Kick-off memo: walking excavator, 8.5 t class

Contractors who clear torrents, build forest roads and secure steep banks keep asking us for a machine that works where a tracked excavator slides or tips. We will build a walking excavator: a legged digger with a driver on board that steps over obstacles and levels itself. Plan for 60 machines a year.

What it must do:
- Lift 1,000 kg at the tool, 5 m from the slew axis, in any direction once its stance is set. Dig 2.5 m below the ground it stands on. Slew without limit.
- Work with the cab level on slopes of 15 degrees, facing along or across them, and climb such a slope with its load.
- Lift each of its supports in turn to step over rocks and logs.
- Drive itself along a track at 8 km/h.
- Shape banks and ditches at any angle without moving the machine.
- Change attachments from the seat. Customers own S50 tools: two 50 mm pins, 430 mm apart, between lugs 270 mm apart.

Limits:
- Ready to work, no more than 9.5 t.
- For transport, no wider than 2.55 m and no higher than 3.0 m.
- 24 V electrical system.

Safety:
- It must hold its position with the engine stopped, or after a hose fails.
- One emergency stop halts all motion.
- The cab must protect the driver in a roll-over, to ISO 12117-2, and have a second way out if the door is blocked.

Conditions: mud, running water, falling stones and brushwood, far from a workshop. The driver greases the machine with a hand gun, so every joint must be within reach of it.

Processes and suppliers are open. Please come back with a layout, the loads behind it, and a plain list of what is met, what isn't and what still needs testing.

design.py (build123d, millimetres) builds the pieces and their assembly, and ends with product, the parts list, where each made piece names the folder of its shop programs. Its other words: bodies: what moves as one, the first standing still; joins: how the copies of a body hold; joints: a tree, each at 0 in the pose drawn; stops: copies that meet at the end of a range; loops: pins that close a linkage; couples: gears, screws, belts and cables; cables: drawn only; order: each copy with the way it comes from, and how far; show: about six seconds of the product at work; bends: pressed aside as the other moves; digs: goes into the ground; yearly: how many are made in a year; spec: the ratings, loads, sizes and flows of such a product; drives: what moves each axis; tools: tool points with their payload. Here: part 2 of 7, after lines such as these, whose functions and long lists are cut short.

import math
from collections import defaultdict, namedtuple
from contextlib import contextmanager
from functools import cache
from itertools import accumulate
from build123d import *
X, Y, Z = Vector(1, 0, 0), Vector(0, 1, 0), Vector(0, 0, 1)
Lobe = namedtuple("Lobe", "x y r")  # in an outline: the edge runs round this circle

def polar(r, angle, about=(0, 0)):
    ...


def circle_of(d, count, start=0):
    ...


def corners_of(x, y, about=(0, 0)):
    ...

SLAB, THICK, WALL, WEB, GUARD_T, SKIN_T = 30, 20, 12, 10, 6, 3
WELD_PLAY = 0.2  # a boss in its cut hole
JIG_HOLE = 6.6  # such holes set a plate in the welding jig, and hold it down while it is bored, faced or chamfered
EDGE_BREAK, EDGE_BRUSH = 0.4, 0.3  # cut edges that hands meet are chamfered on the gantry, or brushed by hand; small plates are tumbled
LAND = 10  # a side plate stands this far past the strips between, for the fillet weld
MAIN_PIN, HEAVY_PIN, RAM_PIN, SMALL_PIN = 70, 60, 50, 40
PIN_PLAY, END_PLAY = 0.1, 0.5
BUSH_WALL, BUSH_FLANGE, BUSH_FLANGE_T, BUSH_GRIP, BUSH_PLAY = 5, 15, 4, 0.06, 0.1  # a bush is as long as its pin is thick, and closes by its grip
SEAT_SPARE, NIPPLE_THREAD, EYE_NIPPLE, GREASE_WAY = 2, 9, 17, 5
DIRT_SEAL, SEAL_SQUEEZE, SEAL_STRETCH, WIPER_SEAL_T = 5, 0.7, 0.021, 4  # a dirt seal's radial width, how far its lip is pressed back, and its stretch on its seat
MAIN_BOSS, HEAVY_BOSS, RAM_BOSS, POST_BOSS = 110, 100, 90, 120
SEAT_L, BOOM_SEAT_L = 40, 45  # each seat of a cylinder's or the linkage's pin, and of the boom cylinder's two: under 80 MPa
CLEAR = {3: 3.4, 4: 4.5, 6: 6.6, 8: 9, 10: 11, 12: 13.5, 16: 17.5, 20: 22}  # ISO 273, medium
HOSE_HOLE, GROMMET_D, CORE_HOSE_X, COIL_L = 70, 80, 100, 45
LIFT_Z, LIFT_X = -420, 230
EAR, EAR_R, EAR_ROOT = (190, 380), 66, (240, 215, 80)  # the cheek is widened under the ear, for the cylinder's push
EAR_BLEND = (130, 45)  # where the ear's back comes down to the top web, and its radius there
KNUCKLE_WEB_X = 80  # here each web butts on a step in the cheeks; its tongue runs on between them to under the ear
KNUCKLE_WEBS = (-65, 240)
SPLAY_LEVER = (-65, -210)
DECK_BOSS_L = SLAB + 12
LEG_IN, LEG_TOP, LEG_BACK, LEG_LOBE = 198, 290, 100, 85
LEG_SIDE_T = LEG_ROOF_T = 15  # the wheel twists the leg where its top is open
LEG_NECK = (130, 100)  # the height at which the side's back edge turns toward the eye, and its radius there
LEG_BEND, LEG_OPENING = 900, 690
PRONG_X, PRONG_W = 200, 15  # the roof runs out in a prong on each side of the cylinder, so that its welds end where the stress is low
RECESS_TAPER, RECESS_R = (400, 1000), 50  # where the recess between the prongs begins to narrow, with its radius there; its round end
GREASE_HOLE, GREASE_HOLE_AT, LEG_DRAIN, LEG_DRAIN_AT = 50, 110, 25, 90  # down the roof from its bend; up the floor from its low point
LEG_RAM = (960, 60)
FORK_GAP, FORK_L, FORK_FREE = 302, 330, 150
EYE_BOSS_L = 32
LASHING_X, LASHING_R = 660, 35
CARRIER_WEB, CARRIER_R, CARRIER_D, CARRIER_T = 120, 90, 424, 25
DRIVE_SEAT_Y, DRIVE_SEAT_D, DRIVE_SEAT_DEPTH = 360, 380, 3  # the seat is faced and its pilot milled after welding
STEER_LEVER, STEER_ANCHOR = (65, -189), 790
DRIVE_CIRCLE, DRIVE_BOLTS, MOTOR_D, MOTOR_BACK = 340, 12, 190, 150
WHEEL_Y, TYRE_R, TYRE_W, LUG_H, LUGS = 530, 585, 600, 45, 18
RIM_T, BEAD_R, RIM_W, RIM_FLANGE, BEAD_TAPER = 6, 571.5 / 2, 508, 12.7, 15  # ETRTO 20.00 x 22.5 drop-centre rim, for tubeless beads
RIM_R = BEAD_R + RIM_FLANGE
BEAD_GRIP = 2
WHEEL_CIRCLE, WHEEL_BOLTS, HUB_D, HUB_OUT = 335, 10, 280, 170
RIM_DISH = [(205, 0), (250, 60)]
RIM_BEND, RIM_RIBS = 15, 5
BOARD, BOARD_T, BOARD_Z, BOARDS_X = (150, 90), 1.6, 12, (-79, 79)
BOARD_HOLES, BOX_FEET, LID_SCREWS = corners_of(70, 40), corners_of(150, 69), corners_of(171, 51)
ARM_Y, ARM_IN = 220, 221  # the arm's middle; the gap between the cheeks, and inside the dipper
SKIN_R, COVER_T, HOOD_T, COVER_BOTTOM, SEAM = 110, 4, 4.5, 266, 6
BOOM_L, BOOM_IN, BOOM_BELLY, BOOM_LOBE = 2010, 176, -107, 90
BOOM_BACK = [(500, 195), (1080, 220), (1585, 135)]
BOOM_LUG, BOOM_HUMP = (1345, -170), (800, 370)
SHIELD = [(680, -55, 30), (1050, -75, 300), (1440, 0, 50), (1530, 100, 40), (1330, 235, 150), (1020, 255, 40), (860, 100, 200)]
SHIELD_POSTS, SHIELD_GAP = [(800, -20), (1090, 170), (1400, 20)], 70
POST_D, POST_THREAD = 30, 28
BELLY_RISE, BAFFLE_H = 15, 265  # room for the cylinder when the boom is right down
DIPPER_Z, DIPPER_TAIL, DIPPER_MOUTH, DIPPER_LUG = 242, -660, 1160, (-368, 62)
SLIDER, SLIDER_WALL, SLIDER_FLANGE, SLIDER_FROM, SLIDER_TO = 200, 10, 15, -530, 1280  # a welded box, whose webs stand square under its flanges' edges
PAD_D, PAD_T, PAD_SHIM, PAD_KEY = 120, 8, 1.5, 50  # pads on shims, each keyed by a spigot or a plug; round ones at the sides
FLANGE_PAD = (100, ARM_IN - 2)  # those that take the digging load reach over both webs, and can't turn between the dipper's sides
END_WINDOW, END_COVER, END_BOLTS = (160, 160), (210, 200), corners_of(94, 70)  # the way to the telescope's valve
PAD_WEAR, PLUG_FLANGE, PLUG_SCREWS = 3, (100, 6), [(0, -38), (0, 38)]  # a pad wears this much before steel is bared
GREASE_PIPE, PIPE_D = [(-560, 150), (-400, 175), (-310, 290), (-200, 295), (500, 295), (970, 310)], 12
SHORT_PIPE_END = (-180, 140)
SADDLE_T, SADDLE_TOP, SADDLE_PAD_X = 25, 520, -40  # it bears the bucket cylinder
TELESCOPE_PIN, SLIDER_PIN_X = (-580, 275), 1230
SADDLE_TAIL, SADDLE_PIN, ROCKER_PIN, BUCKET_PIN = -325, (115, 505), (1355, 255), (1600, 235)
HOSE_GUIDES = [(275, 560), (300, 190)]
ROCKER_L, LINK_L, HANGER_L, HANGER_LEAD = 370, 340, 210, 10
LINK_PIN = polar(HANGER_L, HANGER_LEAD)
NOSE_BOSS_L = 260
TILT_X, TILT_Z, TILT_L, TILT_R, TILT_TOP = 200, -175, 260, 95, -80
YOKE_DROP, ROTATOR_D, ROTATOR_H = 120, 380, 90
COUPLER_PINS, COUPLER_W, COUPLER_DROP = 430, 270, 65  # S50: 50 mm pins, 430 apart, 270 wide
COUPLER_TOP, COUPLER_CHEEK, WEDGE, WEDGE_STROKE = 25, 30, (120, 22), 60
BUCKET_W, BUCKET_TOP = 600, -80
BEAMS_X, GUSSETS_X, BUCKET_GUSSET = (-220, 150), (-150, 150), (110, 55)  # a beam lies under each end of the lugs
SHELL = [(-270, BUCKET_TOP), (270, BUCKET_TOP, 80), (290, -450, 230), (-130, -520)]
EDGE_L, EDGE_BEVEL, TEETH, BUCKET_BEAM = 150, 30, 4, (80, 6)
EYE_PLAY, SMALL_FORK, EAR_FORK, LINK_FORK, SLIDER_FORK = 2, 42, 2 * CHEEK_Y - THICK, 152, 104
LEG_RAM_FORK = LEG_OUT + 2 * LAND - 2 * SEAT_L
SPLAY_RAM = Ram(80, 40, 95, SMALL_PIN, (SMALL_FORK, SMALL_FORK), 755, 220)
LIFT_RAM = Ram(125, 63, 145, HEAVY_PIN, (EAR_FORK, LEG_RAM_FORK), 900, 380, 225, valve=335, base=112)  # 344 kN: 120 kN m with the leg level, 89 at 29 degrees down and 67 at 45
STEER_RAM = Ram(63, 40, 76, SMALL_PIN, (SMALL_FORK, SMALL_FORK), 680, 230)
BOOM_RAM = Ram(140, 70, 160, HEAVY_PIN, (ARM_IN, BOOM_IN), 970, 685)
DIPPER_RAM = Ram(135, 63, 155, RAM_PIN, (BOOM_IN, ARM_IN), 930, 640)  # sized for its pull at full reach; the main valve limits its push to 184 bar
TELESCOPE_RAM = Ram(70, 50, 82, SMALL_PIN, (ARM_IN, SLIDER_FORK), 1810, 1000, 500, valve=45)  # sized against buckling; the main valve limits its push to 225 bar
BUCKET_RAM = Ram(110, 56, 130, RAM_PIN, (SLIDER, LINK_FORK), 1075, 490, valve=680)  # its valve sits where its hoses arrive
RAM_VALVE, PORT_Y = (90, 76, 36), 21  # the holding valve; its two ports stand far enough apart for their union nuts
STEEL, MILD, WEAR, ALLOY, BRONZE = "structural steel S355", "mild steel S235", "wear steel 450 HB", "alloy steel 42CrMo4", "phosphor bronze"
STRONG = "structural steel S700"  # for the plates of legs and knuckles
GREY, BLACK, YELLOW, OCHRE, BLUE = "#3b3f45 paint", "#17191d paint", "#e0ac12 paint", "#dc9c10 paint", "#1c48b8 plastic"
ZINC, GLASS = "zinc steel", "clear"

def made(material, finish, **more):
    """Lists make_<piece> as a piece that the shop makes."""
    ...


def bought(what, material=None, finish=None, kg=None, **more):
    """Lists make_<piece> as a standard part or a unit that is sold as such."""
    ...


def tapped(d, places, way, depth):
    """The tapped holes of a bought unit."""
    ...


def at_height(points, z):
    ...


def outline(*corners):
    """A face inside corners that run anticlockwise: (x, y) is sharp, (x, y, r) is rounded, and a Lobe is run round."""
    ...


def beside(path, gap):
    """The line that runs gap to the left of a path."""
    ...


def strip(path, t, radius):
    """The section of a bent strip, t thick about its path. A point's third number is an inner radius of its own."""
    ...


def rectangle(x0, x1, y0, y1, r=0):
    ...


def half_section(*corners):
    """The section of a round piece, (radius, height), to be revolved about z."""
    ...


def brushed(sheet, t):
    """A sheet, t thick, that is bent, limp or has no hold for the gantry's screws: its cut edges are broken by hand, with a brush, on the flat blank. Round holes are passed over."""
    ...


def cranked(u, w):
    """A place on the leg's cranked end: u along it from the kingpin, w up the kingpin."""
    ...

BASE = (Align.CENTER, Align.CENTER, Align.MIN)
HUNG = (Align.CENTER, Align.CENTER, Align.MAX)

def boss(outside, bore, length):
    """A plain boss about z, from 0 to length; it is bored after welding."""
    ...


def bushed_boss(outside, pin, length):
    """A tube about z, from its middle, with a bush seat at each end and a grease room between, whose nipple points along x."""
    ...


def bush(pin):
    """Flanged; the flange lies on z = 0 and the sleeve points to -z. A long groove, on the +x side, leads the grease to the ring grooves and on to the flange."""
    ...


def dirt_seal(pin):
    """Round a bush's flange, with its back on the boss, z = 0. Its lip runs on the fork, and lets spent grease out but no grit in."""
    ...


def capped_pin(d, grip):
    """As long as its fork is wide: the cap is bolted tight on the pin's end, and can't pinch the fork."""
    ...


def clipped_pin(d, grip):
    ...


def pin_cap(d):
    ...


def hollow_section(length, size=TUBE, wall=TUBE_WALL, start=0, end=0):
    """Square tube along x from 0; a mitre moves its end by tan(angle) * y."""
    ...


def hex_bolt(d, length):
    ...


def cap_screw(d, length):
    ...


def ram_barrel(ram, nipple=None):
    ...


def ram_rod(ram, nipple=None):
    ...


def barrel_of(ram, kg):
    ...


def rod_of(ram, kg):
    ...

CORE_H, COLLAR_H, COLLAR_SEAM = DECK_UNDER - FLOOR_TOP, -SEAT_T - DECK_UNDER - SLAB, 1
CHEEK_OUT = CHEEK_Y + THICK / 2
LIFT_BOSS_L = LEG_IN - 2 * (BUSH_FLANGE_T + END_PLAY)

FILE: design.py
@made(STRONG, GREY)
def make_lever_lug():
    with BuildPart() as part:
        extrude(outline((110, -CHEEK_OUT), (-50, -CHEEK_OUT), Lobe(*SPLAY_LEVER, 45), (110, -CHEEK_OUT - 20)), THICK / 2, both=True)
        with Locations(SPLAY_LEVER):
            Hole(SMALL_PIN / 2)
        with Locations((40, -110), (-45, -130)):
            Hole(JIG_HOLE / 2)
    return part.part


KNUCKLE_HOSE = (105, 95)


@made(STRONG, GREY)
def make_knuckle_cheek():
    low, high = KNUCKLE_WEBS[0] + THICK / 2, KNUCKLE_WEBS[1] - THICK / 2
    with BuildPart() as part:
        extrude(outline((-50, low), (KNUCKLE_WEB_X, low), (KNUCKLE_WEB_X, low - THICK), Lobe(LIFT_X, 0, 80), Lobe(*EAR_ROOT), Lobe(*EAR, EAR_R),
                        (EAR_BLEND[0], high + THICK, EAR_BLEND[1]), (KNUCKLE_WEB_X, high + THICK), (KNUCKLE_WEB_X, high), (-50, high)), THICK / 2, both=True)
        with Locations((LIFT_X, 0)):
            Hole((MAIN_BOSS + WELD_PLAY) / 2)
        with Locations(EAR):
            Hole((HEAVY_BOSS + WELD_PLAY) / 2)
        with Locations(KNUCKLE_HOSE):
            Hole(GROMMET_D / 2)
    return part.part


@made(STEEL, GREY)
def make_lift_boss():
    return bushed_boss(MAIN_BOSS, MAIN_PIN, LIFT_BOSS_L)


@made(STEEL, GREY)
def make_ear_boss():
    return boss(HEAVY_BOSS, HEAVY_PIN, SEAT_L)


# ---------------------------------------------------------------- leg

FORK_OUT = FORK_GAP / 2 + SLAB
FORK_STRIP, FORK_ROOF = FORK_OUT - WALL / 2, FORK_OUT - LEG_ROOF_T / 2  # the strips end flush with the fork's outer faces
LEG_FLOOR = [(LEG_BACK + 15, LAND + WALL / 2 - LEG_LOBE - 3), cranked(-FORK_L - 110, -FORK_STRIP), cranked(-FORK_L, -FORK_STRIP)]
LEG_ROOF = [*((x, LEG_TOP - LAND - LEG_ROOF_T / 2) for x in (PRONG_X, LEG_BEND)), cranked(-FORK_L - 110, FORK_ROOF), cranked(-FORK_L, FORK_ROOF)]


@made(STRONG, GREY)
def make_leg_side():
    with BuildPart() as part:
        extrude(outline(Lobe(0, 0, LEG_LOBE), (*cranked(-FORK_L - 110, -FORK_OUT - LAND), 100), cranked(-FORK_FREE, -FORK_OUT - LAND), cranked(-FORK_FREE, FORK_OUT + LAND),
                        (*cranked(-FORK_L - 110, FORK_OUT + LAND), 100), (LEG_BEND, LEG_TOP, 100), (LEG_BACK, LEG_TOP, 15), (LEG_BACK, *LEG_NECK)), LEG_SIDE_T / 2, both=True)
        Hole((MAIN_BOSS + WELD_PLAY) / 2)
        with Locations(LEG_RAM):
            Hole((HEAVY_BOSS + WELD_PLAY) / 2)
    return part.part


def on_strip(path, k, toward, along, t=WALL):
    """A plane on the outer face of a leg's strip, so far from its k-th point toward another."""
    start, way = Vector(*path[k]), (Vector(*path[toward]) - Vector(*path[k])).normalized()
    return Plane(start + way * along, x_dir=way, z_dir=Z.cross(way)).offset(t / 2)


@cache
def leg_floor_blank():
    with BuildPart() as part:
        extrude(strip(LEG_FLOOR, WALL, 3 * WALL), LEG_IN / 2, both=True)
        with Locations(on_strip(LEG_FLOOR, 1, 0, LEG_DRAIN_AT)):
            Hole(LEG_DRAIN / 2, 2 * WALL)
    return part.part


@made(STRONG, GREY)
def make_leg_floor():
    return brushed(leg_floor_blank(), WALL)


@cache
def leg_roof_blank():
    half, (x, r) = LEG_IN / 2 - PRONG_W, RECESS_TAPER
    with BuildPart() as part:
        extrude(strip(LEG_ROOF, LEG_ROOF_T, 3 * LEG_ROOF_T), LEG_IN / 2, both=True)
        extrude(Plane.XZ * outline((0, -half), (x, -half, r), Lobe(LEG_OPENING - RECESS_R, 0, RECESS_R), (x, half, r), (0, half)), LEG_TOP, dir=Y, mode=Mode.SUBTRACT)
        with Locations(on_strip(LEG_ROOF, 1, 2, GREASE_HOLE_AT, LEG_ROOF_T)):
            Hole(GREASE_HOLE / 2, 2 * LEG_ROOF_T)  # for the grease gun
    return part.part


@made(STRONG, GREY)
def make_leg_roof():
    return brushed(leg_roof_blank(), LEG_ROOF_T)


@made(STRONG, GREY)
def make_leg_fork():
    with BuildPart() as part:
        extrude(outline((-FORK_L, -LEG_IN / 2), Lobe(0, 0, LEG_IN / 2), (-FORK_L, LEG_IN / 2)), SLAB / 2, both=True)
        Hole(MAIN_PIN / 2)
        with Locations((-130, 0), (40 - FORK_L, 0)):
            Hole(JIG_HOLE / 2)
    return part.part


@made(STRONG, GREY)
def make_leg_end():
    with BuildPart() as part:
        Box(LEG_IN, FORK_GAP, THICK)
        Hole(GROMMET_D / 2)
        with Locations((0, -FORK_GAP / 2)):
            Hole(LEG_DRAIN / 2)  # drains the lowered leg
    return part.part


@made(STEEL, GREY)
def make_leg_boss():
    return boss(MAIN_BOSS, MAIN_PIN, EYE_BOSS_L)


@made(STEEL, GREY, folder="ear_boss")
def make_leg_ram_boss():
    return make_ear_boss()


@made(STEEL, GREY)
def make_lashing_eye():
    with BuildPart() as part:
        extrude(outline((-55, 0), (55, 0), Lobe(0, LASHING_R + 1, LASHING_R)), LEG_SIDE_T / 2, both=True)
        with Locations((0, LASHING_R + 1)):
            Hole(LASHING_R / 2)
    return part.part


# ---------------------------------------------------------------- wheel carrier and wheel

KING_BOSS_L = FORK_GAP - 2 * (BUSH_FLANGE_T + END_PLAY)
CARRIER_BACK = DRIVE_SEAT_Y + DRIVE_SEAT_DEPTH - CARRIER_T
CARRIER_FRONT = [(130, CARRIER_BACK), (-130, CARRIER_BACK), (-CARRIER_R, 150)]
DRIVE_HOLES, CARRIER_JIG = circle_of(DRIVE_CIRCLE, DRIVE_BOLTS), circle_of(CARRIER_D - 22, 6, 15)
STEER_EYE = CARRIER_WEB - (THICK + SMALL_FORK) / 2


@made(STEEL, GREY)
def make_kingpin_boss():
    return bushed_boss(POST_BOSS, MAIN_PIN, KING_BOSS_L)


@made(STEEL, GREY)
def make_carrier_web():
    with BuildPart() as part:
        extrude(outline(*CARRIER_FRONT, Lobe(0, 0, CARRIER_R)), THICK / 2, both=True)
        Hole((POST_BOSS + WELD_PLAY) / 2)
    return part.part


@made(STEEL, GREY)
def make_steering_web():
    with BuildPart() as part:
        extrude(outline(*CARRIER_FRONT, Lobe(0, 0, CARRIER_R), Lobe(*STEER_LEVER, 45)), THICK / 2, both=True)
        Hole((POST_BOSS + WELD_PLAY) / 2)
        with Locations(STEER_LEVER):
            Hole(SMALL_PIN / 2)
        with Locations((0, 200), (30, -110)):
            Hole(JIG_HOLE / 2)
    return part.part


@made(STEEL, GREY)
def make_steering_lug():
    with BuildPart() as part:
        extrude(outline(Lobe(0, 0, CARRIER_R), Lobe(*STEER_LEVER, 45)), THICK / 2, both=True)
        Hole((POST_BOSS + WELD_PLAY) / 2)
        with Locations(STEER_LEVER):
            Hole(SMALL_PIN / 2)
        with Locations((0, -100), (65, -100)):
            Hole(JIG_HOLE / 2)
    return part.part


GUSSET_AT, GUSSET_L, GUSSET_WAY = (97, 199), 273, 83


@made(STEEL, GREY)
def make_carrier_gusset():
    """Between the two webs, it brings the wheel's load to the kingpin."""
    with BuildPart() as part:
        Box(GUSSET_L, 2 * CARRIER_WEB - THICK, WALL)
    return part.part


@made(STEEL, GREY)
def make_carrier_flange():
    """Its faced seat lies on z = 0. The pilot takes the wheel's load, and leaves only the torque to the screws."""
    with BuildPart() as part:
        with Locations((0, 0, DRIVE_SEAT_DEPTH)):
            Cylinder(CARRIER_D / 2, CARRIER_T, align=HUNG)
        Cylinder(DRIVE_SEAT_D / 2, DRIVE_SEAT_DEPTH, align=BASE, mode=Mode.SUBTRACT)
        Hole(MOTOR_D / 2)
        with Locations(*DRIVE_HOLES):
            Hole(CLEAR[16] / 2)
        with Locations(*CARRIER_JIG):
            Hole(JIG_HOLE / 2)
    return part.part


# The wheel drive and the wheel lie about z, outward, from the tyre's middle.
WHEEL_DRIVE = "wheel drive 9 kN m: two-speed piston motor with speed sensor, planetary gearbox 40:1, wet disc brake"
DRIVE_FACE = DRIVE_SEAT_Y - WHEEL_Y
WHEEL_HOLES = circle_of(WHEEL_CIRCLE, WHEEL_BOLTS)


@bought(WHEEL_DRIVE, "cast iron", BLACK, 48, threads=tapped(16, at_height(DRIVE_HOLES, DRIVE_FACE), Z, 30))
def make_wheel_motor():
    back, spigot, flange = MOTOR_BACK - WHEEL_Y, (MOTOR_D - PIN_PLAY) / 2, DRIVE_SEAT_D / 2 - 2
    with BuildPart() as part:
        revolve(half_section((0, back), (65, back), (75, back + 10), (75, back + 90), (spigot, back + 120), (spigot, DRIVE_FACE), (flange, DRIVE_FACE), (flange, DRIVE_FACE + 30),
                             (95, DRIVE_FACE + 30), (95, 60), (0, 60)), Axis.Z)
        with Locations(*DRIVE_HOLES):
            Hole(16 / 2)
    return part.part


@bought(WHEEL_DRIVE, "cast iron", BLACK, 52, threads=tapped(20, at_height(WHEEL_HOLES, -RIM_T), -Z, 30))
def make_wheel_hub():
    back, r = DRIVE_FACE + 30.5, HUB_D / 2
    with BuildPart() as part:
        revolve(half_section((0, 60.5), (95.05, 60.5), (95.05, back), (r + 5, back), (r + 5, -RIM_T - 30), (192, -RIM_T - 30), (192, -RIM_T), (r, -RIM_T), (r, HUB_OUT - 14), (r - 6, HUB_OUT - 8), (r - 25, HUB_OUT - 8), (r - 30, HUB_OUT), (0, HUB_OUT)), Axis.Z)
        with Locations(*WHEEL_HOLES):
            Hole(20 / 2)
        with Locations((0, 0, HUB_OUT)), PolarLocations(80, 2):
            Hole(11, 6)  # oil plugs
    return part.part


def bead_seat(inward, under=0):
    """The radius of the bead's seat, so far inward of the flange and so far under its face."""
    return BEAD_R - inward * math.tan(math.radians(BEAD_TAPER)) - under / math.cos(math.radians(BEAD_TAPER))


BEAD_SEAT_L = 84
RIM_PATH = [((HUB_D + 1) / 2, RIM_T / 2), (RIM_DISH[0][0], RIM_T / 2), RIM_DISH[1], (bead_seat(BEAD_SEAT_L, RIM_T / 2), RIM_W / 2 - BEAD_SEAT_L),
            (bead_seat(-RIM_T / 2, RIM_T / 2), (RIM_W + RIM_T) / 2, 8), (RIM_R, (RIM_W + RIM_T) / 2)]
RIM_WELL = [Vector(r, 0, z) for r, z in RIM_PATH[2:4]]


VALVE_HOLE = 15.75  # ETRTO 15.7
VALVE_SEAT = Plane((RIM_WELL[0] + RIM_WELL[1]) / 2, x_dir=Y, z_dir=(RIM_WELL[1] - RIM_WELL[0]).cross(Y))


@bought("snap-in tubeless tyre valve for a 15.7 mm rim hole, with cap", "rubber EPDM", "black rubber", 0.02)
def make_tyre_valve():
    r, half = VALVE_HOLE / 2 + 0.3, RIM_T / 2 + 0.3
    with BuildPart() as part:
        revolve(half_section((0, -half - 5), (11.5, -half - 5), (11.5, -half), (r, -half), (r, half), (r + 1, half), (4.5, 22), (4.5, 36), (0, 36)), Axis.Z)
    return part.part


@made(MILD, OCHRE)
def make_rim_half():
    with BuildPart() as part:
        revolve(Plane.XZ * strip(RIM_PATH, RIM_T, RIM_BEND), Axis.Z)
        chamfer(min(part.faces(), key=lambda face: face.distance_to((RIM_PATH[-1][0], 0, RIM_PATH[-1][1]))).edges().filter_by(GeomType.CIRCLE), EDGE_BRUSH)  # broken as the rim is trimmed
        with Locations(*WHEEL_HOLES):
            Hole(CLEAR[20] / 2)
        with Locations(VALVE_SEAT):
            Cylinder(VALVE_HOLE / 2, 2 * RIM_T, mode=Mode.SUBTRACT)
    return part.part


@made(MILD, OCHRE)
def make_rim_rib():
    inside = beside(RIM_PATH, RIM_T / 2 + 0.2)
    with BuildPart() as part:
        extrude(outline((HUB_D / 2 + 15, RIM_T), (inside[1][0] - 12, RIM_T), (inside[2][0] - 8, inside[2][1] - 10), (inside[2][0] + 1, inside[2][1] + 12), inside[3], (inside[3][0] - 15, inside[3][1]), (HUB_D / 2 + 15, 25)), GUARD_T / 2, both=True)
    return part.part


@cache
def tyre_lug():
    half, crown = TYRE_W / 2, TYRE_R - LUG_H
    with BuildPart() as lug:
        extrude(Plane.YZ.offset(400) * outline((-160, -20), (-105, -20), (20, 110), (110, half + 10), (30, half + 10), (-35, 130)), 200, dir=X)
        revolve(Rot(0, 0, 180) * half_section((crown - 15, -60), (TYRE_R, -60), (TYRE_R, half), (490, half), (478, half - 30), (crown - 42, half - 58), (crown - 15, 128)), Axis.Z, mode=Mode.INTERSECT)
        extrude(Rot(0, 0, 5) * half_section((TYRE_R + 15, 25), (TYRE_R + 15, half + 20), (TYRE_R - 65, half + 20), (TYRE_R - 25, 275), (TYRE_R, 120)), half, both=True, mode=Mode.SUBTRACT)  # the shoulder
    return lug.part


@bought("traction tyre 600/50-22.5, 12 ply", "rubber", "#1b1c1f rubber", 115)
def make_tyre():
    half, bead, crown = TYRE_W / 2, RIM_W / 2, TYRE_R - LUG_H
    outside = [(bead_seat(45, BEAD_GRIP), bead - 45), (bead_seat(8, BEAD_GRIP), bead - 8), (BEAD_R + 6, bead), (RIM_R + 15, bead), (360, half - 18), (415, half - 5), (470, half - 12), (crown - 28, half - 50), (crown, 140)]
    inside = [(crown - 30, 135), (460, half - 45), (385, half - 35), (RIM_R + 25, bead - 45)]
    flip = lambda side: [(c[0], -c[1], *c[2:]) for c in reversed(side)]
    with BuildPart() as part:
        revolve(half_section(*inside, *outside, *flip(outside), *flip(inside)), Axis.Z)
        add([Rot(0, 0, lug_angle(k)) * (tyre_lug().mirror(Plane.XY) if k % 2 else tyre_lug()) for k in range(2 * LUGS)])
    return part.part


def lug_angle(k):
    return (k + 0.4) * 180 / LUGS


@bought("ISO4017 M16x45")
def make_drive_bolt():
    return hex_bolt(16, 45)


@bought("ISO4762 M16x50")
def make_drive_screw():
    return cap_screw(16, 50)


@bought("ISO4017 M20x40")
def make_wheel_bolt():
    return hex_bolt(20, 40)


# ---------------------------------------------------------------- pins and cylinders of the legs

GRIPS = {"Splay pin": CORE_H + 2 * DECK_BOSS_L, "Lift pin": LEG_IN + 2 * EYE_BOSS_L, "Kingpin": 2 * FORK_OUT,
         "Ear pin": EAR_FORK + 2 * SEAT_L, "Leg ram pin": LEG_RAM_FORK + 2 * SEAT_L, "Lever pin": SMALL_FORK + 2 * THICK}


@made(ALLOY, ZINC)
def make_splay_pin():
    return capped_pin(MAIN_PIN, GRIPS["Splay pin"])


@made(ALLOY, ZINC)
def make_lift_pin():
    return capped_pin(MAIN_PIN, GRIPS["Lift pin"])


@made(ALLOY, ZINC)
def make_kingpin():
    return capped_pin(MAIN_PIN, GRIPS["Kingpin"])


@made(ALLOY, ZINC)
def make_ear_pin():
    return clipped_pin(HEAVY_PIN, GRIPS["Ear pin"])


@made(ALLOY, ZINC)
def make_leg_ram_pin():
    return clipped_pin(HEAVY_PIN, GRIPS["Leg ram pin"])


@made(ALLOY, ZINC)
def make_lever_pin():
    return clipped_pin(SMALL_PIN, GRIPS["Lever pin"])


@barrel_of(SPLAY_RAM, 16)
def make_splay_barrel():
    return ram_barrel(SPLAY_RAM)


@rod_of(SPLAY_RAM, 8)
def make_splay_rod():
    return ram_rod(SPLAY_RAM)


@barrel_of(LIFT_RAM, 46)
def make_lift_barrel():
    return ram_barrel(LIFT_RAM)


@rod_of(LIFT_RAM, 27)
def make_lift_rod():
    """Its nipple faces the hole in the leg's roof."""
    return ram_rod(LIFT_RAM, -Z)


@barrel_of(STEER_RAM, 11)
def make_steering_barrel():
    return ram_barrel(STEER_RAM)


@rod_of(STEER_RAM, 6)
def make_steering_rod():
    return ram_rod(STEER_RAM)


# ---------------------------------------------------------------- boom

BOOM_OUT = BOOM_IN + 2 * WEB
BOOM_BOSS_L = ARM_IN - 2 * (BUSH_FLANGE_T + END_PLAY)
AT_BOSS = (MAIN_BOSS + WEB) / 2 + 0.5  # the strips end beside the bosses
INSET = LAND + WEB / 2
LINKAGE_PLAY = 0.75  # more than elsewhere, as two loose plates lie under one pin
NOSE_OUT = NOSE_BOSS_L + 2 * (BUSH_FLANGE_T + LINKAGE_PLAY)
GRIPS |= {"Arm pin": ARM_IN + 2 * EYE_BOSS_L, "Telescope pin": ARM_IN + 2 * (WEB + LAND), "Slider pin": SLIDER, "Coupler pin": COUPLER_W + 2 * THICK}
GRIPS |= {pin: fork + 2 * BOOM_SEAT_L for pin, fork in (("Foot ram pin", ARM_IN), ("Boom ram pin", BOOM_IN))}
GRIPS |= {pin: fork + 2 * SEAT_L for pin, fork in (("Hump pin", BOOM_IN), ("Long ram pin", ARM_IN), ("Saddle pin", SLIDER), ("Linkage pin", NOSE_OUT))}


@made(STEEL, YELLOW)
def make_boom_side():
    with BuildPart() as part:
        extrude(outline(Lobe(0, 0, BOOM_LOBE), (600, BOOM_BELLY, 500), (BOOM_LUG[0] - 170, BOOM_BELLY, 100), Lobe(*BOOM_LUG, 68), (BOOM_LUG[0] + 130, BOOM_BELLY, 60), (BOOM_BACK[2][0], BOOM_BELLY, 200), Lobe(BOOM_L, 0, 85),
                        (*BOOM_BACK[2], 500), (*BOOM_BACK[1], 150), Lobe(*BOOM_HUMP, 65), (*BOOM_BACK[0], 200)), WEB / 2, both=True)
        with Locations((0, 0), (BOOM_L, 0)):
            Hole((MAIN_BOSS + WELD_PLAY) / 2)
        with Locations(BOOM_LUG):
            Hole((HEAVY_BOSS + WELD_PLAY) / 2)
        with Locations(BOOM_HUMP):
            Hole((RAM_BOSS + WELD_PLAY) / 2)
    return part.part


@made(STEEL, YELLOW)
def make_boom_belly():
    with BuildPart() as part:
        extrude(strip([(0, -AT_BOSS), *[(x, BOOM_BELLY + BELLY_RISE + INSET) for x in (600, BOOM_BACK[2][0])], (BOOM_L, -AT_BOSS)], WEB, 3 * WEB), BOOM_IN / 2, both=True)
    return part.part


@made(STEEL, YELLOW)
def make_boom_back():
    with BuildPart() as part:
        extrude(strip([(-15, AT_BOSS), *[(x, z - INSET) for x, z in BOOM_BACK], (BOOM_L + 10, AT_BOSS)], WEB, 3 * WEB), BOOM_IN / 2, both=True)
    return part.part


@made(STEEL, YELLOW)
def make_boom_baffle():
    with BuildPart() as part:
        Box(BOOM_IN, BAFFLE_H, WEB)
        Hole(HOSE_HOLE / 2)
    return part.part


@made(STEEL, YELLOW)
def make_boom_boss():
    return bushed_boss(MAIN_BOSS, MAIN_PIN, BOOM_BOSS_L)


@made(STEEL, YELLOW)
def make_boom_ram_boss():
    return boss(HEAVY_BOSS, HEAVY_PIN, BOOM_SEAT_L)


@made(MILD, YELLOW)
def make_hose_shield():
    with BuildPart() as part:
        extrude(outline(*SHIELD), GUARD_T / 2, both=True)
        with Locations(*SHIELD_POSTS):
            Hole(CLEAR[12] / 2)
    return part.part


@made(STEEL, YELLOW)
def make_hose_post():
    with BuildPart() as part:
        Cylinder(POST_D / 2, SHIELD_GAP, align=BASE)
        chamfer(part.edges().filter_by(GeomType.CIRCLE), 1)
        with Locations((0, 0, SHIELD_GAP)):
            Hole(12 / 2, POST_THREAD)
    return part.part


@made(MILD, ZINC)
def make_hose_keeper():
    with BuildPart() as part:
        Cylinder(36, GUARD_T)
        Hole(CLEAR[12] / 2)
    return part.part


# ---------------------------------------------------------------- dipper and telescope

DIPPER_LOW, DIPPER_HIGH = (DIPPER_Z + s * (ARM_IN / 2 + THICK) for s in (-1, 1))
MOUTH_PAD_X, TAIL_PAD_X = DIPPER_MOUTH - 10 - PAD_D / 2, SLIDER_FROM + 10 + PAD_D / 2
PAD_STACK = PAD_T + PAD_SHIM
FLANGE_MOUTH_X, FLANGE_TAIL_X = DIPPER_MOUTH - 5 - FLANGE_PAD[0] / 2, SLIDER_FROM + 5 + FLANGE_PAD[0] / 2
SMALL_BOSS = 70


def plug_holes(x, y):
    """The holes for a pad's plug and its two screws."""
    with BuildSketch() as holes, Locations((x, y)):
        Circle((PAD_KEY + END_PLAY) / 2)
        with Locations(*PLUG_SCREWS):
            Circle(8 / 2)
    return holes.sketch


@made(STEEL, YELLOW)
def make_dipper_side():
    with BuildPart() as part:
        extrude(outline((DIPPER_TAIL, DIPPER_LOW, 30), (DIPPER_LUG[0] - 130, DIPPER_LOW, 60), Lobe(*DIPPER_LUG, 65), Lobe(0, 0, 90), (420, DIPPER_LOW, 300),
                        (DIPPER_MOUTH, DIPPER_LOW, 10), (DIPPER_MOUTH, DIPPER_HIGH, 10), (DIPPER_TAIL - 10, DIPPER_HIGH, 15)), WEB / 2, both=True)
        Hole((MAIN_BOSS + WELD_PLAY) / 2)
        with Locations(DIPPER_LUG):
            Hole((RAM_BOSS + WELD_PLAY) / 2)
        with Locations(TELESCOPE_PIN):
            Hole((SMALL_BOSS + WELD_PLAY) / 2)
        extrude(plug_holes(MOUTH_PAD_X, DIPPER_Z), WEB, both=True, mode=Mode.SUBTRACT)
        with Locations((TAIL_PAD_X, DIPPER_Z)):
            Hole(6 / 2)  # the tail pad's grease nipple
        with Locations(GREASE_PIPE[-1], SHORT_PIPE_END):
            Hole(PIPE_D / 2 + 0.25)
    return part.part


@made(STEEL, YELLOW)
def make_dipper_flange():
    with BuildPart() as part:
        extrude(rectangle(DIPPER_TAIL + 10, DIPPER_MOUTH, -ARM_IN / 2, ARM_IN / 2), THICK / 2, both=True)
        extrude(plug_holes(FLANGE_MOUTH_X, 0), THICK, both=True, mode=Mode.SUBTRACT)
        with Locations((FLANGE_TAIL_X, 0)):
            Hole(6 / 2)
    return part.part


@made(STEEL, YELLOW)
def make_dipper_end():
    with BuildPart() as part:
        Box(ARM_IN, ARM_IN, WEB)
        with BuildSketch():
            RectangleRounded(*END_WINDOW, 20)
        extrude(amount=WEB, both=True, mode=Mode.SUBTRACT)
        with Locations(*END_BOLTS):
            Hole(8 / 2)
    return part.part


@made(MILD, YELLOW)
def make_end_cover():
    """It lifts off over the two hoses; the hole above them leads to the nipple of the cylinder's eye."""
    (width, height), eye = END_COVER, TELESCOPE_PIN[1] - DIPPER_Z
    with BuildPart() as part:
        with BuildSketch():
            RectangleRounded(width, height, 10)
            add(rectangle(-2 * PORT_Y, 2 * PORT_Y, -height, eye - TELESCOPE_RAM.tube / 2, 15), mode=Mode.SUBTRACT)
            with Locations((0, eye)):
                Circle(25 / 2, mode=Mode.SUBTRACT)
            with Locations(*END_BOLTS):
                Circle(CLEAR[8] / 2, mode=Mode.SUBTRACT)
        extrude(amount=COVER_T / 2, both=True)
    return part.part


@made(STEEL, YELLOW)
def make_arm_boss():
    return boss(MAIN_BOSS, MAIN_PIN, EYE_BOSS_L)


@made(STEEL, YELLOW)
def make_long_ram_boss():
    return boss(RAM_BOSS, RAM_PIN, SEAT_L)


@made(STEEL, YELLOW)
def make_telescope_boss():
    return boss(SMALL_BOSS, SMALL_PIN, (GRIPS["Telescope pin"] - ARM_IN) / 2)


@made(BRONZE, "bronze")
def make_mouth_pad():
    """A pad's back lies on z = 0. The hole takes the plug, and holds grease."""
    with BuildPart() as part:
        Cylinder(PAD_D / 2, PAD_T, align=BASE)
        chamfer(part.edges().sort_by(Axis.Z)[-1], 1)
        Hole(PAD_KEY / 2)
    return part.part


SPIGOT_L, PLUG_GRIP = PAD_SHIM + SLIDER_WALL - 1, 0.08


@made(BRONZE, "bronze")
def make_tail_pad():
    """Its spigot sits in the slider's wall and takes the drag; retaining compound only keeps it there on the way in."""
    key, r = (PAD_KEY - PIN_PLAY) / 2, PAD_D / 2
    with BuildPart() as part:
        revolve(half_section((0, -SPIGOT_L), (key - 1, -SPIGOT_L), (key, 1 - SPIGOT_L), (key, 0), (r, 0), (r, PAD_T - 1), (r - 1, PAD_T), (0, PAD_T)), Axis.Z)
    return part.part


@made(MILD, ZINC)
def make_pad_shim():
    """The pads are shimmed to leave 1 mm a side, and shimmed again as they wear."""
    with BuildPart() as part:
        Cylinder(PAD_D / 2, PAD_SHIM, align=BASE)
        Hole(PAD_KEY / 2 + 0.5)
    return part.part


def flange_plate(t, hole):
    with BuildPart() as part:
        with BuildSketch():
            RectangleRounded(*FLANGE_PAD, 10)
            Circle(hole / 2, mode=Mode.SUBTRACT)
        extrude(amount=t)
    return part.part


@made(BRONZE, "bronze")
def make_flange_pad():
    """Its back lies on z = 0. The hole takes a plug or a key, and holds grease."""
    with BuildPart() as part:
        add(flange_plate(PAD_T, PAD_KEY))
        with Locations((0, -FLANGE_PAD[1] / 3), (0, FLANGE_PAD[1] / 3)):
            Hole(JIG_HOLE / 2)
    return part.part


@made(MILD, ZINC)
def make_flange_shim():
    return flange_plate(PAD_SHIM, PAD_KEY + 1)


KEY_L = SLIDER_FLANGE - 1 + PAD_STACK - PAD_WEAR


@made(STEEL, ZINC)
def make_pad_key():
    """Pressed into a tail pad of the flanges, from z = 0 up; under that it sits in the slider's flange and takes the drag."""
    key, grip, top = (PAD_KEY - PIN_PLAY) / 2, (PAD_KEY + PLUG_GRIP) / 2, PAD_T - PAD_WEAR
    with BuildPart() as part:
        revolve(half_section((0, top - KEY_L), (key - 1, top - KEY_L), (key, top + 1 - KEY_L), (key, -1), (grip, 0), (grip, top - 1), (grip - 1, top), (0, top)), Axis.Z)
    return part.part

def pad_plug(wall):
    """Through a wall of the dipper; its screws press it into a pad, whose drag it takes. The flange lies on z = 0, and the nipple stands in its middle."""
    (flange, t), r, length = PLUG_FLANGE, (PAD_KEY + PLUG_GRIP) / 2, wall + PAD_STACK - PAD_WEAR
    with BuildPart() as part:
        revolve(half_section((0, -length), (r - 1, -length), (r, 1 - length), (r, 0), (flange / 2, 0), (flange / 2, t), (0, t)), Axis.Z)
        with Locations((0, 0, t)):
            Hole(6 / 2, NIPPLE_THREAD)
            Hole(GREASE_WAY / 2)
        with Locations(*PLUG_SCREWS):
            Hole(CLEAR[8] / 2)
    return part.part


@made(STEEL, YELLOW)
def make_side_plug():
    return pad_plug(WEB)


@made(STEEL, YELLOW)
def make_flange_plug():
    return pad_plug(THICK)


@bought("weld-on grease block with nipple, for two 12 mm pipes", "steel", ZINC, 0.12)
def make_grease_block():
    with BuildPart() as part:
        Box(30, 26, 20, align=BASE)
        Cylinder(3.25, 30, align=BASE)
    return part.part


@made(STEEL, "#2a2b2e paint")
def make_slider_boss():
    """Inside the slider, it carries the telescope rod's eye."""
    return boss(SMALL_BOSS, SMALL_PIN, SLIDER - 2 * SLIDER_FLANGE - SLIDER_FORK)


SLIDER_FACES = [Z, Y, -Z, -Y]


@made(STEEL, "#2a2b2e paint")
def make_slider_flange():
    """Top and bottom of the inner dipper. The pads' tracks are left bare of paint."""
    with BuildPart() as part:
        extrude(rectangle(SLIDER_FROM, SLIDER_TO, -SLIDER / 2, SLIDER / 2), SLIDER_FLANGE / 2, both=True)
        with Locations((SLIDER_PIN_X, 0)):
            Hole(SMALL_PIN / 2)
        with Locations((FLANGE_TAIL_X, 0)):
            Hole(PAD_KEY / 2)
    return part.part


@made(STEEL, "#2a2b2e paint")
def make_slider_web():
    half = SLIDER / 2 - SLIDER_FLANGE
    with BuildPart() as part:
        extrude(rectangle(SLIDER_FROM, SLIDER_TO, -half, half), SLIDER_WALL / 2, both=True)
        with Locations((TAIL_PAD_X, 0)):
            Hole(PAD_KEY / 2)
    return part.part


SADDLE_LOW, SADDLE_HEAD = DIPPER_HIGH + 5, DIPPER_MOUTH + 10
SADDLE_SLOPE = [(SADDLE_TAIL, 475), (40, 565)]


@made(STEEL, YELLOW)
def make_saddle_side():
    """Nose and saddle in one: it holds the bucket's pins, and runs back over the outer dipper to the bucket cylinder's pin."""
    low, high = (DIPPER_Z + s * (SLIDER / 2 + LAND) for s in (-1, 1))
    with BuildPart() as part:
        extrude(outline((SADDLE_HEAD, low, 10), (SLIDER_TO + 40, low, 200), Lobe(*BUCKET_PIN, 62), (1470, high, 60), (1385, high, 30), (1315, 445, 80), (1200, SADDLE_TOP, 80), (440, SADDLE_TOP, 120),
                        (HOSE_GUIDES[0][0] + 55, 610, 30), (HOSE_GUIDES[0][0] - 45, 620, 30), (180, 570, 40), (*SADDLE_SLOPE[1], 200), (*SADDLE_SLOPE[0], 10), (SADDLE_TAIL, SADDLE_LOW, 10), (SADDLE_HEAD, SADDLE_LOW, 25)), SADDLE_T / 2, both=True)
        with Locations(SADDLE_PIN, ROCKER_PIN, BUCKET_PIN):
            Hole((RAM_BOSS + WELD_PLAY) / 2)
    return part.part


@cache
def saddle_lid_blank():
    (x0, z0), (x1, z1) = SADDLE_SLOPE
    with BuildPart() as part:
        extrude(strip([(x0 + INSET, SADDLE_LOW + 5), (x0 + INSET, z0 - INSET), (x1, z1 - INSET)], GUARD_T, 2 * GUARD_T), SLIDER / 2, both=True)
    return part.part


@made(STEEL, YELLOW)
def make_saddle_lid():
    return brushed(saddle_lid_blank(), GUARD_T)


@made(STEEL, YELLOW)
def make_saddle_floor():
    """Its pad props the saddle on the outer dipper when the bucket digs."""
    with BuildPart() as part:
        Box(PAD_D + 2 * LAND, SLIDER, WEB)
        extrude(plug_holes(0, 0), WEB, both=True, mode=Mode.SUBTRACT)
    return part.part


NOSE_END = (RAM_BOSS + WEB) / 2 + 0.5


@made(STEEL, YELLOW)
def make_nose_top():
    z = DIPPER_Z + (SLIDER - WEB) / 2
    with BuildPart() as part:
        extrude(strip([(SLIDER_TO, z), (1430, z), (BUCKET_PIN[0] + 10, BUCKET_PIN[1] + NOSE_END - 1)], WEB, 3 * WEB), SLIDER / 2, both=True)
        with Locations(*[Plane((x, z, 0), z_dir=Y) for x in (ROCKER_PIN[0], SLIDER_TO + 22)]):
            Hole(12)  # for the grease gun, to the rocker's boss and the telescope rod's eye
    return part.part


@made(STEEL, YELLOW)
def make_nose_bottom():
    z = DIPPER_Z - (SLIDER - WEB) / 2
    with BuildPart() as part:
        extrude(strip([(SLIDER_TO, z), (SLIDER_TO + 80, z), (BUCKET_PIN[0], BUCKET_PIN[1] - NOSE_END - 1)], WEB, 3 * WEB), SLIDER / 2, both=True)
    return part.part


@made(STEEL, YELLOW)
def make_nose_boss():
    return bushed_boss(RAM_BOSS, RAM_PIN, NOSE_BOSS_L)


# ---------------------------------------------------------------- bucket linkage and tiltrotator


@made(BRONZE, "bronze")
def make_linkage_bush():
    """Its cross hole lets the grease in where it sits in an eye of the link."""
    with BuildPart() as part:
        add(bush(RAM_PIN))
        with Locations(Plane((-RAM_BOSS / 2, 0, -EYE_NIPPLE), z_dir=-X)):
            Hole(GREASE_WAY / 2 - 0.5, RAM_BOSS / 2)
    return part.part


@bought("axial lip seal (V-ring) for an 80 mm seat, 5.2 high", "rubber NBR", "black rubber", 0.004)
def make_linkage_seal():
    return dirt_seal(RAM_PIN)


@bought("pin wiper seal 50 x 60 x 4", "polyurethane rubber", "black rubber", 0.004)
def make_eye_wiper():
    """In the inner end of a link's eye, behind the bush."""
    lip, seat = RAM_PIN / 2 - 0.3, RAM_PIN / 2 + BUSH_WALL + 0.1
    with BuildPart() as part:
        revolve(half_section((lip, 0), (lip + 1, 0), (seat - 1.5, WIPER_SEAL_T - 1.5), (seat - 1.5, 0), (seat, 0), (seat, WIPER_SEAL_T), (lip + 2.5, WIPER_SEAL_T), (lip, 1)), Axis.Z)
    return part.part


@made(STEEL, BLACK)
def make_linkage_boss():
    """Welded on the outside of a rocker or a hanger's cheek, it doubles the pin's seat."""
    return boss(RAM_BOSS, RAM_PIN, SEAT_L - THICK)


@made(STEEL, BLACK)
def make_rocker():
    with BuildPart() as part:
        extrude(outline(Lobe(0, 0, 52), (ROCKER_L / 2, -70, 250), Lobe(ROCKER_L, 0, 52), (ROCKER_L / 2, 25, 250)), THICK / 2, both=True)
        with Locations((0, 0), (ROCKER_L, 0)):
            Hole(RAM_PIN / 2)
        with Locations((ROCKER_L / 3, -20), (2 * ROCKER_L / 3, -20)):
            Hole(JIG_HOLE / 2)
    return part.part


@made(STEEL, BLACK)
def make_link_side():
    with BuildPart() as part:
        extrude(outline(Lobe(0, 0, 60), (95, -32, 60), (LINK_L - 95, -32, 60), Lobe(LINK_L, 0, 60), (LINK_L - 60, 56, 60), (60, 56, 60)), THICK / 2, both=True)
        with Locations((0, 0), (LINK_L, 0)):
            Hole((RAM_BOSS + WELD_PLAY) / 2)
    return part.part


@made(STEEL, BLACK)
def make_link_boss():
    return bushed_boss(RAM_BOSS, RAM_PIN, NOSE_BOSS_L)


LINK_EYE_L = (NOSE_BOSS_L - LINK_FORK) / 2


@made(STEEL, BLACK)
def make_link_eye():
    with BuildPart() as part:
        add(boss(RAM_BOSS, RAM_PIN + 2 * BUSH_WALL, LINK_EYE_L))
        with Locations(Plane((RAM_BOSS / 2, 0, LINK_EYE_L - EYE_NIPPLE), z_dir=X)):
            Hole(6 / 2, NIPPLE_THREAD)
            Hole(GREASE_WAY / 2, RAM_BOSS / 2)
    return part.part


TILT_BOLTS, TILT_CORE, TILT_FLANGE, TILT_SHIM = circle_of(125, 10), 74, 80, 2
TILT_SPIGOT, SPIGOT_DEPTH, HUB_T = 60, 25, 10
TILT_ACTUATOR = "helical rotary actuator, 150 mm piston, 9 kN m at 260 bar, 90 degrees, with holding valve and two angle sensors"
TILT_FACE = TILT_L / 2 + 3
YOKE_IN = TILT_FACE + TILT_SHIM
TOOL_VALVE, TOOL_VALVE_X, TOOL_VALVE_FEET = (70, 160, 55), 95, corners_of(22, 95)  # from the housing's middle


@made(STEEL, BLACK)
def make_hanger_cheek():
    with BuildPart() as part:
        extrude(outline(Lobe(0, 0, 55), (TILT_X - TILT_L / 2, TILT_Z + 20, 20), (TILT_X + TILT_L / 2, TILT_Z + 20, 20), (TILT_X + TILT_L / 2, TILT_TOP + 20, 30), Lobe(*LINK_PIN, 55)), THICK / 2, both=True)
        with Locations((0, 0), LINK_PIN):
            Hole(RAM_PIN / 2)
        with Locations((100, -30), (260, -70)):
            Hole(JIG_HOLE / 2)
    return part.part


TOOL_VALVE_HOLES = [(TOOL_VALVE_X + x, y, TILT_TOP - TILT_Z) for x, y in TOOL_VALVE_FEET]


@bought(TILT_ACTUATOR, "steel", BLACK, 52, threads=tapped(8, TOOL_VALVE_HOLES, -Z, 14))
def make_tilt_housing():
    """About the x axis."""
    top, half = TILT_TOP - TILT_Z, NOSE_OUT / 2
    with BuildPart() as part:
        extrude(Plane.YZ * outline((half, 15), (half, top), (-half, top), (-half, 15), (-TILT_R - 5, 0), Lobe(0, 0, TILT_R), (TILT_R + 5, 0)), TILT_L / 2, both=True)
        with Locations(Plane.YZ):
            Hole(TILT_CORE + 0.05)
        with Locations(*TOOL_VALVE_HOLES):
            Hole(8 / 2, 14)
    return part.part


@bought(TILT_ACTUATOR, "steel", "steel", 26, threads=[t for s in (-1, 1) for t in tapped(16, [(s * TILT_FACE, y, z) for y, z in TILT_BOLTS], -X * s, 34)])
def make_tilt_shaft():
    inner = TILT_L / 2 + 0.3
    with BuildPart() as part:
        revolve(outline((-TILT_FACE, 0), (TILT_FACE, 0), (TILT_FACE, TILT_FLANGE), (inner, TILT_FLANGE), (inner, TILT_CORE), (-inner, TILT_CORE), (-inner, TILT_FLANGE), (-TILT_FACE, TILT_FLANGE)), Axis.X)
        with Locations(*[Plane((s * TILT_FACE, y, z), z_dir=X * s) for y, z in TILT_BOLTS for s in (-1, 1)]):
            Hole(16 / 2, 34)
        with Locations(*[Plane(X * s * TILT_FACE, z_dir=X * s) for s in (-1, 1)]):
            Hole(TILT_SPIGOT / 2, SPIGOT_DEPTH + 3)
    return part.part


@bought("tiltrotator valve block: proportional sections for tilt and rotator, a valve for the coupler's lock, 24 V coils with CAN driver", "steel", "blackened steel", 6)
def make_tool_valve():
    """It feeds the tilt actuator through the face that it stands on."""
    with BuildPart() as part:
        Box(TOOL_VALVE[0], 2 * TOOL_VALVE_FEET[-1][1] + 24, 8, align=BASE)
        with Locations(*TOOL_VALVE_FEET):
            Hole(CLEAR[8] / 2)
        Box(*TOOL_VALVE, align=BASE)
    return part.part


@made(STEEL, BLACK)
def make_yoke_ear():
    with BuildPart() as part:
        extrude(outline((-105, -YOKE_DROP), (105, -YOKE_DROP), Lobe(0, 0, TILT_FLANGE + 10)), SLAB / 2, both=True)
        Hole(TILT_SPIGOT / 2)
        with Locations(*TILT_BOLTS):
            Hole(CLEAR[16] / 2)
        with Locations((-70, -90), (70, -90)):
            Hole(JIG_HOLE / 2)
    return part.part


@made(MILD, ZINC)
def make_tilt_shim():
    """The shaft goes into the welded yoke with room to spare, which the shims then fill."""
    with BuildPart() as part:
        Cylinder(TILT_FLANGE, TILT_SHIM)
        Hole(TILT_SPIGOT / 2 + 0.5)
        with Locations(*TILT_BOLTS):
            Hole(CLEAR[16] / 2)
    return part.part


HUB_L = SLAB + TILT_SHIM + SPIGOT_DEPTH


@made(ALLOY, ZINC)
def make_tilt_hub():
    """Through the ear into the shaft: it takes the digging force, and leaves only the torque to the bolts. The flange lies on z = 0."""
    r = (TILT_SPIGOT - PIN_PLAY) / 2
    with BuildPart() as part:
        revolve(half_section((0, -HUB_L), (r - 2, -HUB_L), (r, 2 - HUB_L), (r, 0), (TILT_FLANGE, 0), (TILT_FLANGE, HUB_T - 1), (TILT_FLANGE - 1, HUB_T), (0, HUB_T)), Axis.Z)
        with Locations(*TILT_BOLTS):
            Hole(CLEAR[16] / 2)
    return part.part


@bought("ISO4762 M16x70")
def make_tilt_screw():
    return cap_screw(16, 70)


ROTATOR = "worm slew drive 5 kN m, self-locking, with orbit motor, two-way rotary joint, slip ring, two angle sensors and a grease nipple on its outer face"
ROTATOR_BOLTS = [polar(165, a + b) for a in (90, 270) for b in (-40, -20, 0, 20, 40)]
COUPLER_BOLTS, COUPLER_PILOT, WORM_X = circle_of(170, 10), 80, ROTATOR_D / 2 - 5
ROTATOR_PORTS, COUPLER_WAY = 45, 50  # the depth of the turning ports in the ring's bore, and their way through the coupler's pilot


@made(STEEL, BLACK)
def make_yoke_plate():
    with BuildPart() as part:
        extrude(rectangle(-YOKE_IN - SLAB - 15, YOKE_IN + SLAB + 15, -ROTATOR_D / 2, ROTATOR_D / 2, 70), SLAB / 2, both=True)
        with Locations(*ROTATOR_BOLTS):
            Hole(CLEAR[20] / 2)
    return part.part


@bought(ROTATOR, "ductile iron", BLACK, 44, threads=tapped(20, at_height(ROTATOR_BOLTS, 0), -Z, 40))
def make_rotator_case():
    """It hangs from z = 0."""
    depth = ROTATOR_H - 10
    with BuildPart() as part:
        Cylinder(ROTATOR_D / 2, depth, align=HUNG)
        with Locations(Plane((WORM_X, 0, -depth / 2), z_dir=Y)):
            Cylinder(36, 250)  # the worm
            with Locations((0, 0, 170)):
                Cylinder(39, 100)  # its motor
        with Locations((0, 0, -20)):
            Cylinder(110.05, depth, align=HUNG, mode=Mode.SUBTRACT)
        with Locations(Plane((1 - ROTATOR_D / 2, 0, -depth / 2), z_dir=-X)):
            Cylinder(3.25, 11, align=BASE)  # grease nipple
        with Locations(*ROTATOR_BOLTS):
            Hole(20 / 2, 40)
    return part.part


@bought(ROTATOR, "steel", "blackened steel", 20, threads=tapped(20, at_height(COUPLER_BOLTS, -ROTATOR_H), Z, 42))
def make_rotator_ring():
    bore, step = COUPLER_PILOT / 2, 9.5 - ROTATOR_H
    with BuildPart() as part:
        revolve(half_section((bore, -ROTATOR_H), (130, -ROTATOR_H), (130, step), (110, step), (110, -20.5), (0, -20.5), (0, ROTATOR_PORTS - ROTATOR_H), (bore, ROTATOR_PORTS - ROTATOR_H)), Axis.Z)
        with Locations((0, 0, -ROTATOR_H)), Locations(*COUPLER_BOLTS):
            Hole(20 / 2, 42)
    return part.part


@bought("ISO4017 M20x60")
def make_rotator_bolt():
    return hex_bolt(20, 60)


COUPLER = "quick coupler S50, its wedge moved by a sprung hydraulic cylinder, with check valve and lock sensor"
WEDGE_TAIL = COUPLER_PINS / 2 - 75


@bought(COUPLER, "cast steel", BLACK, 32)
def make_coupler_body():
    """Its hook takes the tool's front pin, and its seat the rear one."""
    half, r, width = COUPLER_PINS / 2, RAM_PIN / 2 + PIN_PLAY, COUPLER_W / 2 - END_PLAY
    side = outline((-half - 30, -52, 12), (-half + 55, -52, 30), (-110, -5, 40), (70, -5, 40), (112, -58, 15), (half - r, -58, 5), (half - r, r, r - 0.05), (half + 30, r, 5),
                   (half + 30, COUPLER_DROP, 15), (-half - 30, COUPLER_DROP, 15))
    with BuildPart() as part:
        extrude(Plane.XZ * side, width, both=True)
        with BuildSketch(Plane.XZ), Locations((-half - 50, 0)):
            SlotCenterToCenter(100, 2 * r)
        extrude(amount=width, both=True, mode=Mode.SUBTRACT)
        extrude(Plane.XZ * rectangle(-160, 115, -100, COUPLER_DROP - COUPLER_TOP, 10), width - COUPLER_CHEEK, both=True, mode=Mode.SUBTRACT)
        with Locations((half, 0, -RAM_PIN / 2 + 0.05)):
            Box(half, WEDGE[0] + 0.2, WEDGE[1] + 0.1, align=HUNG, mode=Mode.SUBTRACT)
        with Locations((0, 0, COUPLER_DROP)):
            Cylinder((COUPLER_PILOT - PIN_PLAY) / 2, 10, align=BASE)
        Hole(COUPLER_WAY / 2)
        with Locations(*COUPLER_BOLTS):
            Hole(CLEAR[20] / 2)
    return part.part


@bought(COUPLER, "steel, hardened", "#c8201c paint", 2)
def make_coupler_wedge():
    half, top = COUPLER_PINS / 2, -RAM_PIN / 2
    with BuildPart() as part:
        extrude(Plane.XZ * outline((WEDGE_TAIL, top - WEDGE[1]), (half + 30, top - WEDGE[1]), (half + 30, top - 4), (half + 3, top), (WEDGE_TAIL, top)), WEDGE[0] / 2, both=True)
    return part.part


# ---------------------------------------------------------------- bucket

SHELL_W = BUCKET_W - 2 * WEB
LIP, LIP_WAY = Vector(*SHELL[-1]), (Vector(*SHELL[-1]) - Vector(*SHELL[-2][:2])).normalized()


@cache
def bucket_shell_blank():
    with BuildPart() as part:
        extrude(strip(SHELL, GUARD_T, 0), SHELL_W / 2, both=True)
    return part.part


@made(STEEL, "#25272b paint")
def make_bucket_shell():
    return brushed(bucket_shell_blank(), GUARD_T)


@cache
def bucket_side_blank():
    front, top, heel, lip = beside(SHELL, INSET)
    tip = Vector(*lip) + LIP_WAY * (EDGE_L - 50)
    with BuildPart() as part:
        extrude(outline((front[0] - 10, front[1], 10), (front[0] - 10, front[1] - 110, 30), (front[0] + 40, -310, 150), (tip.X - 5, tip.Y + 90, 20), (tip.X, tip.Y, 5), (*heel, SHELL[2][2] + INSET), (*top, SHELL[1][2] + INSET)), WEB / 2, both=True)
    return part.part


@made(WEAR, "#25272b paint")
def make_bucket_side():
    return brushed(bucket_side_blank(), WEB)


@made(STEEL, "#25272b paint")
def make_bucket_beam():
    return hollow_section(SHELL_W, *BUCKET_BEAM)


@made(WEAR, "#25272b paint")
def make_cutting_edge():
    """From x = 0, where it butts on the shell, to the bevelled edge."""
    with BuildPart() as part:
        extrude(Plane.XZ * outline((0, -THICK / 2), (EDGE_L, -THICK / 2), (EDGE_L - THICK / math.tan(math.radians(EDGE_BEVEL)), THICK / 2), (0, THICK / 2)), SHELL_W / 2, both=True)
        fillet(part.edges().sort_by(Axis.X)[-1], EDGE_BREAK)  # the tip and the ends are dressed by hand once the bevel is ground
        chamfer(part.faces().filter_by(Axis.Y).edges(), EDGE_BREAK / 2)
    return part.part


@bought("weld-on bucket tooth, forged, for a 20 mm edge", "forged steel", "blackened steel", 1.8)
def make_tooth():
    """In the cutting edge's coordinates; it straddles the edge."""
    with BuildPart() as part:
        extrude(Plane.XZ * outline((40, -THICK / 2), (55, -22), (EDGE_L, -24), (EDGE_L + 85, -8), (EDGE_L + 85, -3), (EDGE_L - 10, 30), (55, 24), (40, THICK / 2), (EDGE_L + 1, THICK / 2), (EDGE_L + 1, -THICK / 2)), 28, both=True)
    return part.part


LUG_FOOT = BUCKET_TOP + GUARD_T / 2 + WALL


@made(STEEL, "#25272b paint")
def make_bucket_top():
    """Welded all round on the shell, it spreads the lugs' load to the two beams."""
    with BuildPart() as part:
        extrude(rectangle(SHELL[0][0] + 2, BEAMS_X[1] + BUCKET_BEAM[0] / 2, LAND - SHELL_W / 2, SHELL_W / 2 - LAND, 10), WALL / 2, both=True)
        with Locations(*corners_of(GUSSETS_X[1], (COUPLER_W + THICK) / 2)):
            Hole(JIG_HOLE / 2)  # the lugs cover them
    return part.part


@made(STEEL, "#25272b paint")
def make_bucket_gusset():
    length, height = BUCKET_GUSSET
    with BuildPart() as part:
        extrude(outline((0, 0), (length, 0), (length, LAND), (LAND, height), (0, height)), WEB / 2, both=True)
    return part.part


@made(STEEL, "#25272b paint")
def make_bucket_lug():
    half, foot = COUPLER_PINS / 2, LUG_FOOT
    with BuildPart() as part:
        extrude(outline((-half - 50, foot), (half - 35, foot), (half + 20, foot + 4, 20), Lobe(half, 0, 50), (0, -5, 200), Lobe(-half, 0, 50)), THICK / 2, both=True)
        with GridLocations(COUPLER_PINS, 0, 2, 1):
            Hole(RAM_PIN / 2)
        with Locations((-half / 2, -35), (half / 2, -35)):
            Hole(JIG_HOLE / 2)
    return part.part


# ---------------------------------------------------------------- pins and cylinders of the arm


@made(STEEL, ZINC)
def make_ram_pin_cap():
    return pin_cap(RAM_PIN)


@made(STEEL, ZINC)
def make_heavy_pin_cap():
    return pin_cap(HEAVY_PIN)


@made(ALLOY, ZINC)
def make_arm_pin():
    return capped_pin(MAIN_PIN, GRIPS["Arm pin"])


@made(ALLOY, ZINC)
def make_foot_ram_pin():
    return capped_pin(HEAVY_PIN, GRIPS["Foot ram pin"])


@made(ALLOY, ZINC)
def make_boom_ram_pin():
    return capped_pin(HEAVY_PIN, GRIPS["Boom ram pin"])


@made(ALLOY, ZINC)
def make_hump_pin():
    return capped_pin(RAM_PIN, GRIPS["Hump pin"])


@made(ALLOY, ZINC)
def make_long_ram_pin():
    return capped_pin(RAM_PIN, GRIPS["Long ram pin"])


@made(ALLOY, ZINC)
def make_saddle_pin():
    return capped_pin(RAM_PIN, GRIPS["Saddle pin"])


@made(ALLOY, ZINC)
def make_telescope_pin():
    return clipped_pin(SMALL_PIN, GRIPS["Telescope pin"])


@made(ALLOY, ZINC)
def make_slider_pin():
    return clipped_pin(SMALL_PIN, GRIPS["Slider pin"])


@made(ALLOY, ZINC)
def make_linkage_pin():
    return capped_pin(RAM_PIN, GRIPS["Linkage pin"])


@made(ALLOY, ZINC)
def make_coupler_pin():
    return capped_pin(RAM_PIN, GRIPS["Coupler pin"])


@barrel_of(BOOM_RAM, 58)
def make_boom_barrel():
    return ram_barrel(BOOM_RAM)


@rod_of(BOOM_RAM, 38)
def make_boom_rod():
    return ram_rod(BOOM_RAM)


@barrel_of(DIPPER_RAM, 50)
def make_dipper_barrel():
    return ram_barrel(DIPPER_RAM)


@rod_of(DIPPER_RAM, 33)
def make_dipper_rod():
    return ram_rod(DIPPER_RAM, Z)


@barrel_of(TELESCOPE_RAM, 29)
def make_telescope_barrel():
    return ram_barrel(TELESCOPE_RAM)


@rod_of(TELESCOPE_RAM, 27)
def make_telescope_rod():
    return ram_rod(TELESCOPE_RAM)


@barrel_of(BUCKET_RAM, 43)
def make_bucket_barrel():
    return ram_barrel(BUCKET_RAM)


@rod_of(BUCKET_RAM, 24)
def make_bucket_rod():
    return ram_rod(BUCKET_RAM)


@bought("ISO4017 M8x18")
def make_pad_bolt():
    return hex_bolt(8, 18)


@bought("ISO4017 M8x16")
def make_plug_bolt():
    return hex_bolt(8, 16)


# ---------------------------------------------------------------- controllers

BOX_UNIT = "sealed die-cast enclosure 360 x 120 x 65, IP67, with gasket, vent and six sealed bulkhead plugs"
BOARD_POSTS = [(x + u, v) for x in BOARDS_X for u, v in BOARD_HOLES]
SOCKETS_Y, SOCKET_Z, SOCKET_OUT, SOCKET_IN = (-28, 0, 28), 38, 10, 7
